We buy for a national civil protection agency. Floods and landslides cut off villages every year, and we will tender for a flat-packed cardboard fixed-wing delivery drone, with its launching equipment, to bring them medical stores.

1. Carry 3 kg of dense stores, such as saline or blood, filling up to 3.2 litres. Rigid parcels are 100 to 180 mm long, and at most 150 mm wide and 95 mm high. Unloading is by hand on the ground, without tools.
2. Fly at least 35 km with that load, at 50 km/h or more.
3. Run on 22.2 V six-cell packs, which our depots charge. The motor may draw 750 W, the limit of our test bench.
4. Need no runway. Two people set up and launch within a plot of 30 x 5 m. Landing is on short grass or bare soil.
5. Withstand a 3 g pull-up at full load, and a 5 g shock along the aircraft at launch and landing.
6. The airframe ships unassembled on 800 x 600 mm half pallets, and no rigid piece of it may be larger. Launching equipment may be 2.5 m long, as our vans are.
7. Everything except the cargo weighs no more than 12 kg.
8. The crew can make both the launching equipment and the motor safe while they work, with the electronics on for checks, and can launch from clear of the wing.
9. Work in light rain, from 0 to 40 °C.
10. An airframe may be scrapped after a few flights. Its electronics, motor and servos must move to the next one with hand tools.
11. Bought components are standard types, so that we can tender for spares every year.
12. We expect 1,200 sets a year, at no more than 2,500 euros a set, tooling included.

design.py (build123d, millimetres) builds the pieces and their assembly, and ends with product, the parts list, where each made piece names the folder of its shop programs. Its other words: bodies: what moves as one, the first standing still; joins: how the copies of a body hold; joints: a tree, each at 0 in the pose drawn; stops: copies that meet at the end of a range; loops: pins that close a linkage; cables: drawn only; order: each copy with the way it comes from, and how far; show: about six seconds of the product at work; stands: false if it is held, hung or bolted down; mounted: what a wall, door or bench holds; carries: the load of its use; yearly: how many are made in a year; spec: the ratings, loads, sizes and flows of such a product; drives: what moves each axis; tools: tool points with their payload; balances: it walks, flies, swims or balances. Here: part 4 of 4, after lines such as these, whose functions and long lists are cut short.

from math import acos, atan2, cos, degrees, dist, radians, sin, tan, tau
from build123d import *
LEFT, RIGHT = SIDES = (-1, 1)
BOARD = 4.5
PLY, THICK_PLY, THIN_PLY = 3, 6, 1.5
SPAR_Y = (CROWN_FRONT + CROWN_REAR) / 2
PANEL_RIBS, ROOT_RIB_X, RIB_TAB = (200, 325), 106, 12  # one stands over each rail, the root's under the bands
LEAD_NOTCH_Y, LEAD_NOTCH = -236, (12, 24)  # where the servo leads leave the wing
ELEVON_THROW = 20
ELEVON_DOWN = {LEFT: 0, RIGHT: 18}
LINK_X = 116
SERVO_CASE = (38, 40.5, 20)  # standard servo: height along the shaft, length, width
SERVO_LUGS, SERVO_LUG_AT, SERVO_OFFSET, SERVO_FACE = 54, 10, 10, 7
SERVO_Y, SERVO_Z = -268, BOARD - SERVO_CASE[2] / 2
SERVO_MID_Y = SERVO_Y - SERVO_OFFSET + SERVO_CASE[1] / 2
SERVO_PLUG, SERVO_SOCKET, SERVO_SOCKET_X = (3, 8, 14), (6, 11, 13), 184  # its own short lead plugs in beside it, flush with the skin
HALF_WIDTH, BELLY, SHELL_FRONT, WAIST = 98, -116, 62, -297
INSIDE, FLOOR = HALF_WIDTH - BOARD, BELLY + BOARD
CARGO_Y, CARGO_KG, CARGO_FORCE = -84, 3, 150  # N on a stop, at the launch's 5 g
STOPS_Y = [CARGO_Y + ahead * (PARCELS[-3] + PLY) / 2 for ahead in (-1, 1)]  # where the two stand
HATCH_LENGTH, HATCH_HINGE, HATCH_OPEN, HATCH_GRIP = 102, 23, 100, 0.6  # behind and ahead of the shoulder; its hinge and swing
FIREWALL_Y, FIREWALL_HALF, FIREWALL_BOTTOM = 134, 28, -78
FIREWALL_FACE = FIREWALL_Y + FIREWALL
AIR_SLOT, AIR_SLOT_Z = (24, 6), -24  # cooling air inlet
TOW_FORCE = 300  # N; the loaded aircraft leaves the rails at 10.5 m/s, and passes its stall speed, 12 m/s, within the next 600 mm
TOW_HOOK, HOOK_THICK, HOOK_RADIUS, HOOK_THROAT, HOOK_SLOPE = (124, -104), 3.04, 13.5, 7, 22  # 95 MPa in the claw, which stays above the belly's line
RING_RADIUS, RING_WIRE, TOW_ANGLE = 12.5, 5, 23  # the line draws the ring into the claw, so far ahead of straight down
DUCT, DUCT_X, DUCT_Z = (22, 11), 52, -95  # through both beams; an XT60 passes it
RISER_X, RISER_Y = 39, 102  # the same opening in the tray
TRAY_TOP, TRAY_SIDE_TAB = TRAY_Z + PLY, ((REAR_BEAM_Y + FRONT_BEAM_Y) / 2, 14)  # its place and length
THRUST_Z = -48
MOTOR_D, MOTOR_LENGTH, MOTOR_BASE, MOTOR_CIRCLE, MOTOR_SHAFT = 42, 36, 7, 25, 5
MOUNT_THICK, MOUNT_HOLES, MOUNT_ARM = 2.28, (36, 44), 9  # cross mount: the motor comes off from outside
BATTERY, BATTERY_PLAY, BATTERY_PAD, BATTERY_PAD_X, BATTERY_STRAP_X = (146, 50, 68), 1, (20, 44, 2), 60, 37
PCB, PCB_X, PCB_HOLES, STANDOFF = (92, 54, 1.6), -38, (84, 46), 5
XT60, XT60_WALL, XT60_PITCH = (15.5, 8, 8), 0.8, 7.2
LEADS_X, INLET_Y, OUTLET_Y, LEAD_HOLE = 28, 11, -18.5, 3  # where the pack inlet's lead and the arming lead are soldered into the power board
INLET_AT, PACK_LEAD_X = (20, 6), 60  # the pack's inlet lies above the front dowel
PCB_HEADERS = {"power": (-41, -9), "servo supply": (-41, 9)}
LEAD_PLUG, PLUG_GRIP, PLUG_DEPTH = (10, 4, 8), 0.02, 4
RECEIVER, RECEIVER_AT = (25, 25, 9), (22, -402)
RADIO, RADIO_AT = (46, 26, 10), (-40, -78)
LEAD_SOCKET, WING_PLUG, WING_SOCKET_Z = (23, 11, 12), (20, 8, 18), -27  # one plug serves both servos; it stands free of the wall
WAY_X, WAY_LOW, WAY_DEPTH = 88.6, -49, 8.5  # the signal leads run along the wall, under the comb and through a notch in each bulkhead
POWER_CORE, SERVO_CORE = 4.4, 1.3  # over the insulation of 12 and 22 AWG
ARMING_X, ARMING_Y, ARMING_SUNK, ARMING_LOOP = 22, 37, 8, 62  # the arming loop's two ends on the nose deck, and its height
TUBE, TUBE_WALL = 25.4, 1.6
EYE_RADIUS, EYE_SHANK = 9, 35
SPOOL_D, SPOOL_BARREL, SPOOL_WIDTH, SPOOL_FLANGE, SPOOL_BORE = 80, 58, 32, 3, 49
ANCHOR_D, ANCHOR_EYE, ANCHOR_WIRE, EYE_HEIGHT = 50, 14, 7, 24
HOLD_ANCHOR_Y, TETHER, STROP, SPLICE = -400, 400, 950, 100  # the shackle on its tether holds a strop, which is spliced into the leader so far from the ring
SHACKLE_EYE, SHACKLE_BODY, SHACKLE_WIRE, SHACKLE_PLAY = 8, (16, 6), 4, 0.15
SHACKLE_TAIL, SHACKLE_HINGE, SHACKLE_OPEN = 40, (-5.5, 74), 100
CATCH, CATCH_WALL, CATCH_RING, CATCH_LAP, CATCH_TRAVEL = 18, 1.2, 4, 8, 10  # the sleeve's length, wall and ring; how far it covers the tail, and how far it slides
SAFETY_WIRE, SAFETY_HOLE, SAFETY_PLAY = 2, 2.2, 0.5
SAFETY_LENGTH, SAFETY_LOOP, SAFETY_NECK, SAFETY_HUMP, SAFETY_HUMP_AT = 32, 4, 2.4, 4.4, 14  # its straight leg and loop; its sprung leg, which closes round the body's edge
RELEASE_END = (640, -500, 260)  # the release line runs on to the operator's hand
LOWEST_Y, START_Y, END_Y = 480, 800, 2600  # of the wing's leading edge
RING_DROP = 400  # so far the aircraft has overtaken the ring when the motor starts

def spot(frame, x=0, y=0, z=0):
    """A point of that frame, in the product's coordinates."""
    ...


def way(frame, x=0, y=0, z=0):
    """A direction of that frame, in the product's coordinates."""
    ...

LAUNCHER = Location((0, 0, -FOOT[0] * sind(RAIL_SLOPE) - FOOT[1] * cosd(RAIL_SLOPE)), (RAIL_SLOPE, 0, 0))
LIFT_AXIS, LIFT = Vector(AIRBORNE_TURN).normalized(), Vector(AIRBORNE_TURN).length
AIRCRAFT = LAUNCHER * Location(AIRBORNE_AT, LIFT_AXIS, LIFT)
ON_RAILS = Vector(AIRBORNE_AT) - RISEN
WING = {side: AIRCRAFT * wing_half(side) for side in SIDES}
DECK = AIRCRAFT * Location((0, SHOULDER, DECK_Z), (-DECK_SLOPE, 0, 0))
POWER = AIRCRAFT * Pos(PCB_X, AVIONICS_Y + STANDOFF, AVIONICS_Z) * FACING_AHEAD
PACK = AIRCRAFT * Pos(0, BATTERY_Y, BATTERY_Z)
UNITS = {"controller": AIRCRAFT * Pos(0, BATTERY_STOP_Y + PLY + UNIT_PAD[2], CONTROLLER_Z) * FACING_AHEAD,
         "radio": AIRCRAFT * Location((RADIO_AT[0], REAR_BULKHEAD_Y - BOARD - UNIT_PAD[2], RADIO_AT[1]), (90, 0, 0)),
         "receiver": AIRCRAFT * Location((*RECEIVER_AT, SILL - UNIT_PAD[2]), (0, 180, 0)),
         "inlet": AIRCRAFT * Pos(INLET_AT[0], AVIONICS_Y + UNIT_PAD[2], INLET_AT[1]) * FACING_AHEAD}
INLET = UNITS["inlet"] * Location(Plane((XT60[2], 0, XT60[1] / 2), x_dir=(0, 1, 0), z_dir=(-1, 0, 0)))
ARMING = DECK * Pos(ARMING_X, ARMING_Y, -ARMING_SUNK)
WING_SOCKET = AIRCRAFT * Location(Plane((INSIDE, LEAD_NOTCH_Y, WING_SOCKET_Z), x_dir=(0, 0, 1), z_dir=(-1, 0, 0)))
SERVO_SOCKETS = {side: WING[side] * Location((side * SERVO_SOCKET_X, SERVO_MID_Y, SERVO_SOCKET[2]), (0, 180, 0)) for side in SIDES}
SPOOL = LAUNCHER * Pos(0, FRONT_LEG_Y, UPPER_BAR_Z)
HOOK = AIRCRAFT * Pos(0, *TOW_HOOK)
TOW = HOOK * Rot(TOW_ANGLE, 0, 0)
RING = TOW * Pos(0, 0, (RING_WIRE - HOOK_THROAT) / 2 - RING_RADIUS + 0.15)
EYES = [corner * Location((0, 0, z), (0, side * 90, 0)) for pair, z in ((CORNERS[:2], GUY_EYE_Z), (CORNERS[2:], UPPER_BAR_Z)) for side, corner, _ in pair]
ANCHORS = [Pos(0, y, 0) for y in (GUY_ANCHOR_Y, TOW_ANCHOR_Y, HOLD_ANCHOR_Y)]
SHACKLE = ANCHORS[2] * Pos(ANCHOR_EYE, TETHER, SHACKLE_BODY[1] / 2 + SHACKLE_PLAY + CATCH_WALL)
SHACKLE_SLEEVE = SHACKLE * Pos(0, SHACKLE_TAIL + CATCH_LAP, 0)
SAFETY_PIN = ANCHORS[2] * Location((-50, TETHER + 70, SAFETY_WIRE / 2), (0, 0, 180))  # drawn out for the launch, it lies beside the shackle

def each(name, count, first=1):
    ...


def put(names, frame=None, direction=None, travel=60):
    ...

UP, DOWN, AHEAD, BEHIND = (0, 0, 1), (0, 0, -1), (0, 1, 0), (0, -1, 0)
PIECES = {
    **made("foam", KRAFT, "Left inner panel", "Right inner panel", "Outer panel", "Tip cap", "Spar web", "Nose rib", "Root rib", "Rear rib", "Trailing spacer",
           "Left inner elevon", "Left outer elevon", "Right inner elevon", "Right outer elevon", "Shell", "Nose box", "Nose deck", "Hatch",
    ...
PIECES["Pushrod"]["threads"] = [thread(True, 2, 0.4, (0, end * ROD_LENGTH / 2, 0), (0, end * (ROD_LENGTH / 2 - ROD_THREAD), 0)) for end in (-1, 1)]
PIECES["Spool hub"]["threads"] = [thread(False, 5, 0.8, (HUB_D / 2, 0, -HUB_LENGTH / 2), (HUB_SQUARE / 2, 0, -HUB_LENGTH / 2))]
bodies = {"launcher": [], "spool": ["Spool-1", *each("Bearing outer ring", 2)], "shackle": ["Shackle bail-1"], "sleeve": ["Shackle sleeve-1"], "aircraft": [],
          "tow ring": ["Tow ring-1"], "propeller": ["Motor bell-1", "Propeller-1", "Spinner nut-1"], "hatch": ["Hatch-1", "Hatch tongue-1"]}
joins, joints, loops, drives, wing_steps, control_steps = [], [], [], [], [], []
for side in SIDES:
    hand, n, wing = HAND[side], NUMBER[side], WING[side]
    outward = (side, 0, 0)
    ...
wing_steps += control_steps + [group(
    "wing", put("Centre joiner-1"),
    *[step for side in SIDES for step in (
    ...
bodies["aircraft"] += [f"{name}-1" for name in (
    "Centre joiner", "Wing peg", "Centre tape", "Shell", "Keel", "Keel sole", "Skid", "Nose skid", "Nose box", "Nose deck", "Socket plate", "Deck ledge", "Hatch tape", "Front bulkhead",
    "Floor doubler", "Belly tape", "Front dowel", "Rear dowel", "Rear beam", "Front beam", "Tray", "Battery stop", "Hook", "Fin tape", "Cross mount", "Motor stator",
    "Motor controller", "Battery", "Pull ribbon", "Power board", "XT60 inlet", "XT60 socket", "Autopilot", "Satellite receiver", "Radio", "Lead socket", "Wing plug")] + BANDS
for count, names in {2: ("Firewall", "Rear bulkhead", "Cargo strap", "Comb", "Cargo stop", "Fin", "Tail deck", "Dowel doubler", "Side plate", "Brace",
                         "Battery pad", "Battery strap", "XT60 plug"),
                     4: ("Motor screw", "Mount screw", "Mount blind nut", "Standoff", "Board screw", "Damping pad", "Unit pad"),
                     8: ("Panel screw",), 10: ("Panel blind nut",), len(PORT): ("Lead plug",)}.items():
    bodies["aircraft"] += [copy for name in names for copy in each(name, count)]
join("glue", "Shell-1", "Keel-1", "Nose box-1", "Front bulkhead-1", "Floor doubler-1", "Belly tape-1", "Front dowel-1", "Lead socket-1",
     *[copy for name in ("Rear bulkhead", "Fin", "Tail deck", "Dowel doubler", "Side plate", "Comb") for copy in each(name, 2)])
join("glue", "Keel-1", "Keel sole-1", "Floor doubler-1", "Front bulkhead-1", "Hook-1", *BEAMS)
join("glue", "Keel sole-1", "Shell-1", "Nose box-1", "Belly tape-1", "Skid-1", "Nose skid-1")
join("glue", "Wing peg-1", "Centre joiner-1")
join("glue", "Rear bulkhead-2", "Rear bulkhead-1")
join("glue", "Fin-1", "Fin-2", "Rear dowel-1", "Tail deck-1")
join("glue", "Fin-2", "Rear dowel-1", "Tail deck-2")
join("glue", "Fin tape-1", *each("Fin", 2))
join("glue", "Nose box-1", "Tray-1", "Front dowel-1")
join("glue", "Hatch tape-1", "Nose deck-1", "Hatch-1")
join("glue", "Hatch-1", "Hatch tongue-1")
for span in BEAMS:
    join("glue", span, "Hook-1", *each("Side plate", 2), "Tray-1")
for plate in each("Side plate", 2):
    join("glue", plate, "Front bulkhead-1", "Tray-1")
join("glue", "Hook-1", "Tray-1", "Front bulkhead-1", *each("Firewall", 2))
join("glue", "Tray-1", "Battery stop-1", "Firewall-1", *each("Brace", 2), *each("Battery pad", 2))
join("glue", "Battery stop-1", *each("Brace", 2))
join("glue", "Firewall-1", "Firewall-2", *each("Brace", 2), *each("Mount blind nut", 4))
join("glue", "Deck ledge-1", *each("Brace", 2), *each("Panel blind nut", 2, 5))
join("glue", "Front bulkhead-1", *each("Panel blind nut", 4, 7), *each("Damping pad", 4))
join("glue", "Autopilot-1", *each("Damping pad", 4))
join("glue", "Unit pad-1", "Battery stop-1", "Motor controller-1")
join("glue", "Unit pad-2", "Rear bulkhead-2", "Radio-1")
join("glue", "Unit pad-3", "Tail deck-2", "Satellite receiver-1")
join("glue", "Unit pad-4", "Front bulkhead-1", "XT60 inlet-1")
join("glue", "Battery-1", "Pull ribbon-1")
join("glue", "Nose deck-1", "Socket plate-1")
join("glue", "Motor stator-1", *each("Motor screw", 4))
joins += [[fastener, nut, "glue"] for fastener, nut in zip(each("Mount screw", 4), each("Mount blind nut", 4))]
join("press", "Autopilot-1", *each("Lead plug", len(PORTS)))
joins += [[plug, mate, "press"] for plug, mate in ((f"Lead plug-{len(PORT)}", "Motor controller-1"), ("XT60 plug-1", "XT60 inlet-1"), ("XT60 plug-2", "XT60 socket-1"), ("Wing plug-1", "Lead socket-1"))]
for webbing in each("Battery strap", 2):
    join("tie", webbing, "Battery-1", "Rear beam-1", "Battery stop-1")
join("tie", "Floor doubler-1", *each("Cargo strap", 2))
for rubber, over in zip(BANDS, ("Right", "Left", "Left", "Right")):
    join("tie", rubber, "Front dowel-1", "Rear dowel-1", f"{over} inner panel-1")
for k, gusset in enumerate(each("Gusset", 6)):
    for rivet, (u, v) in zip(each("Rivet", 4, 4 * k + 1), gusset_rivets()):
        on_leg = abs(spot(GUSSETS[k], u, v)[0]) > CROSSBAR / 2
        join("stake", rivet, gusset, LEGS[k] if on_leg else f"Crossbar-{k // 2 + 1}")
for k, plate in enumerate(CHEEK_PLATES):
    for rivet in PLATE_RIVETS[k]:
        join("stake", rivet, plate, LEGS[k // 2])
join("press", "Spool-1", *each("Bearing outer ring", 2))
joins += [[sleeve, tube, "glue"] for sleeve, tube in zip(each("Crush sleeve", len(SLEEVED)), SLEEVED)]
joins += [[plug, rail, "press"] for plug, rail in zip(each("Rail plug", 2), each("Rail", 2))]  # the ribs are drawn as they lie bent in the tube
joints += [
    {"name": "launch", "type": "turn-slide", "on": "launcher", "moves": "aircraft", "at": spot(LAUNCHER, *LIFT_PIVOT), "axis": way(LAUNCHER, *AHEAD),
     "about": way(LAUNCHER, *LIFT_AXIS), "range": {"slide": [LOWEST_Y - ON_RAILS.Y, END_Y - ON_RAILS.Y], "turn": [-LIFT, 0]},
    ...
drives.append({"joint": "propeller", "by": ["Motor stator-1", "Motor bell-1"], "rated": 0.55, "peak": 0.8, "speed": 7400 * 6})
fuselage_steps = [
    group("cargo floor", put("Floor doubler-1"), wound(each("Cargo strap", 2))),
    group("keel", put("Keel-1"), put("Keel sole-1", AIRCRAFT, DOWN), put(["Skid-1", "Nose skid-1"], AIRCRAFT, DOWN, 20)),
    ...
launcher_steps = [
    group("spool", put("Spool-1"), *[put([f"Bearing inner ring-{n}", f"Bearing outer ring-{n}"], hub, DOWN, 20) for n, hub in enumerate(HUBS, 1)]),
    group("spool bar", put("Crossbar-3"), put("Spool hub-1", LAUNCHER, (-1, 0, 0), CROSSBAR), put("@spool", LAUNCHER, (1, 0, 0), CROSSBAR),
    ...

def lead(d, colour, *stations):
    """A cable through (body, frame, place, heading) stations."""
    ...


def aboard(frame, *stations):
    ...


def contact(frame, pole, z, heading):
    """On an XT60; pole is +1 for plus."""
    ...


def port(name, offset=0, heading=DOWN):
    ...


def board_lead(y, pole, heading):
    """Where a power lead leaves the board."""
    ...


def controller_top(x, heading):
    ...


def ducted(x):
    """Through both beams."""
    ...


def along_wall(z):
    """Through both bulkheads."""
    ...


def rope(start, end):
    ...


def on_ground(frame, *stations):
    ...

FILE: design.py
def servo_core(side, core, colour):
    """Ground, 5 V or signal of a flat lead: from the servo to its own plug; the harness, with slack to lift the wing; and from the wall's socket to the autopilot."""
    step, pole, end = core * SERVO_CORE, (core + 1.5 * side) * SERVO_CORE, LINK_X + SERVO_FACE + SERVO_CASE[0]
    return [lead(SERVO_CORE, colour, *aboard(WING[side], ((side * end, SERVO_Y + step, SERVO_Z), (side, 0, 0)), ((side * (SERVO_SOCKET_X - 7), SERVO_MID_Y + step, -18), (side, 0, 0))),
                 *aboard(SERVO_SOCKETS[side], ((0, 2 * step, SERVO_SOCKET[2] - PLUG_DEPTH + SERVO_PLUG[2]), DOWN))),
            lead(SERVO_CORE, colour, *aboard(SERVO_SOCKETS[side], ((0, SERVO_SOCKET[1] / 2, 2.5 + step), AHEAD)),
                 *aboard(WING[side], ((side * ROOT_RIB_X, SPAR_Y - 78, 22 - step), (-side, 0, 0)), ((side * 18, LEAD_NOTCH_Y + step, 14), (-side, -0.2, 0)), ((side * 6, LEAD_NOTCH_Y + step, 2), DOWN)),
                 *aboard(AIRCRAFT, ((22, LEAD_NOTCH_Y - 30, pole - 80), (1, 0, 0))),
                 *aboard(WING_SOCKET, ((2 * pole, 0, LEAD_SOCKET[2] - PLUG_DEPTH + WING_PLUG[2]), DOWN))),
            lead(SERVO_CORE, colour, *aboard(WING_SOCKET, ((2 * pole, LEAD_SOCKET[1] / 2, INSIDE - WAY_X), AHEAD)), *along_wall(WING_SOCKET_Z + pole), *port("servos", pole))]


def power_cores(pole, colour):
    """Minus or plus: from the pack to its plug; from the board to the inlet; the board's arming lead; and from the arming socket to the motor controller."""
    step = pole * XT60_PITCH / 2
    pack_x, board_x, level, bow = PACK_LEAD_X + step, PCB_X - LEADS_X - step, INLET_AT[1] + step, ARMING_X + step
    return [lead(POWER_CORE, colour, *aboard(PACK, ((pack_x, 4, BATTERY[2]), UP)), *aboard(AIRCRAFT, ((pack_x, 53, 8), BEHIND), ((pack_x - 3, 36, level), (-0.5, -1, 0))), *contact(INLET, pole, PLUG_END, DOWN)),
            lead(POWER_CORE, colour, *board_lead(INLET_Y, pole, UP), *aboard(AIRCRAFT, ((board_x, 35, -15), UP), ((-46, 34, level), (1, -0.2, 0))), *contact(INLET, pole, 0, UP)),
            lead(POWER_CORE, colour, *board_lead(OUTLET_Y, pole, (0, -1, 1)), *aboard(AIRCRAFT, ((board_x + 5, 23, -80), (0.4, 0, -1))), *ducted(-DUCT_X - step),
                 *aboard(AIRCRAFT, ((-RISER_X - 4 - step, 88, -93), (0.3, 1, 0.3)), ((-RISER_X - step, RISER_Y, TRAY_TOP), UP), ((-bow - 6, RISER_Y - 3, -30), (0.3, 0, 1))),
                 *aboard(DECK, ((-bow, ARMING_Y, -PLY), UP), ((-bow, ARMING_Y, ARMING_LOOP - ARMING_X), UP), ((0, ARMING_Y, ARMING_LOOP + step), (1, 0, 0)),
                         ((bow, ARMING_Y, ARMING_LOOP - ARMING_X), DOWN)), *contact(ARMING, pole, PLUG_END, DOWN)),
            lead(POWER_CORE, colour, *contact(ARMING, pole, 0, DOWN), *controller_top(8 + 3 * pole, BEHIND))]


PLUG_END = 3 * XT60[2]
ANCHOR_EYES = [spot(place, 0, 0, EYE_HEIGHT + ANCHOR_EYE - ANCHOR_WIRE / 2 - 2) for place in ANCHORS]
LEADER_D = 3
ON_SPOOL = [SPOOL * Rot(-lean, 0, 0) * Pos(0, 0, (SPOOL_BARREL + LEADER_D) / 2) for lean in (50, 62)]  # where the leader meets the barrel, and leaves it
OVER_SPOOL = [station for place in ON_SPOOL for station in on_ground(place, ((0, 0, 0), AHEAD))]
KNOT = ("launcher", list((ON_SPOOL[1].position + 3 * Vector(ANCHOR_EYES[1])) / 4))
SPLICED = RING * Pos(0, 0, -RING_RADIUS - SPLICE)
STROP_EYE = SPLICED * Rot(-TOW_ANGLE, 0, 0) * Pos(0, -STROP, 0)
# Supply rails
#   22.2 V pack, 25.2 V full, 31 A peak, 40 A fuse in the pack: 12 AWG to the inlet on the power board's lead, and to its shunt.
#   Motor rail, 29 A: the board's arming lead, which loops out of the nose deck to the socket on the motor controller's lead; controller, three phase leads, motor.
#     Pulling the arming plug stops the motor and leaves the avionics on. The pack's lead is too short to reach the arming socket.
#     Each lead is a finished part, and every opening on its way passes its plug. The phases part at bullet plugs, which pass the firewall's slot; these are left off
#   Avionics rail, 5 V 3 A for a load of 0.45 A: a converter on the board, behind a 2 A fuse; a six-core lead takes it to the autopilot with the volt and ampere signals.
#     From the autopilot, each with 5 V and ground: satellite receiver, radio; throttle to the controller.
#   Servo rail, 5 V 5 A for 3.4 A with both servos stalled: a second converter, behind a 3 A fuse; a four-core lead takes it to the autopilot's output rail, which is isolated.
#     From there 22 AWG, with the two signals, through the wing's one plug and its harness to a socket at each servo. A stall cannot pull the avionics rail down.
#     Only the servos' cores are drawn one by one; the other signal leads are drawn as one cable each
cables = [
    *[run for pole, colour in ((-1, "black"), (1, "red")) for run in power_cores(pole, colour)],
    *[lead(POWER_CORE, colour, *controller_top(x - 5, AHEAD), *aboard(AIRCRAFT, ((x - 2, 113, -20), AHEAD), ((x, FIREWALL_Y - 6, AIR_SLOT_Z), AHEAD),
                                                                      ((x, FIREWALL_FACE, AIR_SLOT_Z), AHEAD), ((x, FIREWALL_FACE + MOUNT_THICK + 6, THRUST_Z + MOTOR_D / 2), (0, 1, -0.7))))
      for x, colour in ((-5, "red"), (0, "black"), (5, "blue"))],
    lead(1.8, "white", *port("throttle", heading=UP), *aboard(AIRCRAFT, ((14, 25, -64), DOWN), ((38, 24, -88), (1, 0, -0.6))), *ducted(DUCT_X),
         *aboard(AIRCRAFT, ((RISER_X + 4, 88, -93), (-0.3, 1, 0.3)), ((RISER_X, RISER_Y, TRAY_TOP), UP)), *port("controller")),
    *[lead(2.4, "grey", *aboard(POWER, ((*PCB_HEADERS[name], PCB[2]), UP), ((PCB_HEADERS[name][0] - 5, PCB_HEADERS[name][1] + 4, 13), (-1, 0.6, 0))), *port(name)) for name in PCB_HEADERS],
    *[run for side in SIDES for core, colour in ((-1, "black"), (0, "red"), (1, "white")) for run in servo_core(side, core, colour)],
    lead(2, "grey", *aboard(UNITS["receiver"], ((0, RECEIVER[1] / 2, RECEIVER[2] / 2), AHEAD)), *aboard(AIRCRAFT, ((WAY_X - 6, LEAD_NOTCH_Y - 30, -42), (0.2, 1, 0))),
         *along_wall(-42), *port("receiver")),
    lead(2, "grey", *aboard(UNITS["radio"], ((0, RADIO[1] / 2, RADIO[2] / 2), AHEAD)), *aboard(AIRCRAFT, ((60, LEAD_NOTCH_Y, -50), (1, 0, 0))), *along_wall(-46), *port("radio")),
    # Two guys tie the low end to the rear anchor.
    *[{"d": 4, "finish": "white plastic", "through": rope(("launcher", spot(eye, 0, -4, TUBE / 2 + EYE_RADIUS)), ("launcher", ANCHOR_EYES[0]))} for eye in EYES[:2]],
    # The tether ties the release shackle to the hold-back anchor.
    {"d": 4, "finish": "white plastic", "through": rope(("launcher", spot(ANCHORS[2], ANCHOR_EYE, ANCHOR_WIRE / 2, EYE_HEIGHT)), ("launcher", spot(SHACKLE, 0, -SHACKLE_EYE, 2)))},
    # A red cord keeps the safety pin at the shackle's eye, and flags it. The pin goes in as soon as the shackle is shut, and is drawn last, from behind the launcher.
    {"d": 2, "finish": "red plastic", "through": [*on_ground(SHACKLE, ((-SHACKLE_EYE - 2, 0, 0), (-1, 0, 0))),
                                                  *on_ground(SAFETY_PIN, ((SAFETY_LOOP, SAFETY_LENGTH + SAFETY_LOOP + SAFETY_WIRE / 2, 0), BEHIND))]},
    # The hold-back strop is spliced into the leader, and leaves with it. Until the launch its eye is in the shackle, which so takes the cord's whole pull under the belly;
    # the aircraft is laid on the rails with its hook in the ring, and hangs there.
    {"d": 3, "finish": "white plastic", "through": [*rope(("tow ring", spot(SPLICED)), ("tow ring", spot(STROP_EYE))),
                                                    *[["tow ring", spot(STROP_EYE, *place), way(STROP_EYE, *heading)] for place, heading in (
                                                        ((0, -36, -18), BEHIND), ((0, -48, -6), UP), ((0, -36, 6), AHEAD), ((0, 0, 3), AHEAD))]]},
    # The release line draws the sleeve back along the tether, and leads through the guy anchor's eye to the operator, who stands clear at the side and pulls with 55 N.
    {"d": 4, "finish": "white plastic", "through": [["sleeve", spot(SHACKLE_SLEEVE, SHACKLE_BODY[0] / 2 + 2 * CATCH_RING - 2, -CATCH / 2 - CATCH_RING, 0), way(SHACKLE, 0.1, -1, 0)],
                                                    *on_ground(SHACKLE, ((24, -90, 0), BEHIND)),
                                                    *on_ground(ANCHORS[0], ((6, 12, EYE_HEIGHT), BEHIND), ((ANCHOR_EYE, -9, EYE_HEIGHT + 2), (1, 0, 0))),
                                                    *rope(("launcher", spot(ANCHORS[0], 2 * ANCHOR_EYE, 0, EYE_HEIGHT + 8)), ("launcher", list(RELEASE_END)))]},
    # The tow line is a 3 m leader over the spool, then 10 m of shock cord, stretched to 18 m; both are drawn short
    # Over the 1.8 m run its pull falls from 300 to 260 N and gives 480 J; 6.8 kg at 10.5 m/s take 375 J, the climb, friction and the cord's own mass the rest.
    {"d": LEADER_D, "finish": "white plastic", "through": [*rope(("tow ring", spot(RING, 0, 0, -RING_RADIUS)), ("tow ring", spot(SPLICED))), *OVER_SPOOL, rope(OVER_SPOOL[1][:2], KNOT)[1]]},
    {"d": 14, "finish": "dark grey rubber", "through": rope(KNOT, ("launcher", ANCHOR_EYES[1]))},
]

# On the rails the tow line passes through the propeller's disc, so the motor stays braked until the aircraft has overtaken the line.
ON_START = {"launch.slide": START_Y - ON_RAILS.Y, "launch.turn": -LIFT}
NEUTRAL = ELEVON_DOWN[RIGHT]
product = {
    "name": "Corvo cardboard cargo aircraft with its launch rails",
    "yearly": 1200,
    "pieces": PIECES,
    "bodies": bodies,
    "joins": joins,
    "joints": joints,
    "stops": [{"joint": "hatch", "at": 0, "between": ["Hatch-1", "Nose box-1"]}],
    "loops": loops,
    "drives": drives,
    "tools": [{"on": "Floor doubler-1", "at": spot(AIRCRAFT, 0, CARGO_Y, FLOOR + BOARD), "payload_kg": CARGO_KG}],
    "carries": [{"on": ["Floor doubler-1"], "newtons": 90}],  # the cargo in a 3 g pull-up
    "balances": True,
    "stands": False,
    "mounted": each("Ground anchor", len(ANCHORS)),
    "cables": cables,
    "order": [*wing_steps, *fuselage_steps, *launcher_steps, put("@aircraft", LAUNCHER, UP, 500)],
    "show": [
        {"move": {"right elevon": NEUTRAL, "sleeve": CATCH_TRAVEL}, "seconds": 0.2},
        {"move": {"shackle": -SHACKLE_OPEN, **ON_START}, "seconds": 1},
        {"move": {"sleeve": 0, "hatch": HATCH_OPEN}, "seconds": 0.5},
        {"move": {"hatch": 0}, "seconds": 0.5},
        {"move": {"sleeve": CATCH_TRAVEL}, "seconds": 0.2},
        {"move": {"shackle": 0}, "seconds": 0.1},
        {"move": {"launch.slide": -400, "spool": -720, "sleeve": 0}, "seconds": 0.6, "steady": True},
        {"move": {"launch.slide": END_Y - ON_RAILS.Y, "launch.turn": 0, "spool": -1800}, "seconds": 0.9, "steady": True},
        {"move": {"tow ring": RING_DROP}, "seconds": 0.4, "steady": True},
        {"move": {"propeller": 1080, "left elevon": -ELEVON_THROW, "right elevon": NEUTRAL + ELEVON_THROW}, "seconds": 0.8, "steady": True},
        {"move": {"propeller": 2160, "left elevon": ELEVON_THROW, "right elevon": NEUTRAL - ELEVON_THROW}, "seconds": 0.8, "steady": True},
    ],
    "spec": {"grams": 8000, "volts": 22.2, "watts": 750,
             # The tow pulls straight ahead at the release, and steeply down as the aircraft leaves the rails.
             "loads": [*[{"on": "Hook-1", "newtons": TOW_FORCE, "way": way(frame, *heading), "at": spot(frame, *(Vector(heading) * HOOK_THROAT / 2))}
                         for frame, heading in ((HOOK, AHEAD), (TOW, DOWN))],
                       {"on": "Cargo stop-1", "newtons": CARGO_FORCE, "way": way(AIRCRAFT, *BEHIND), "at": spot(AIRCRAFT, 0, STOPS_Y[0], BELLY / 2)}]},
}
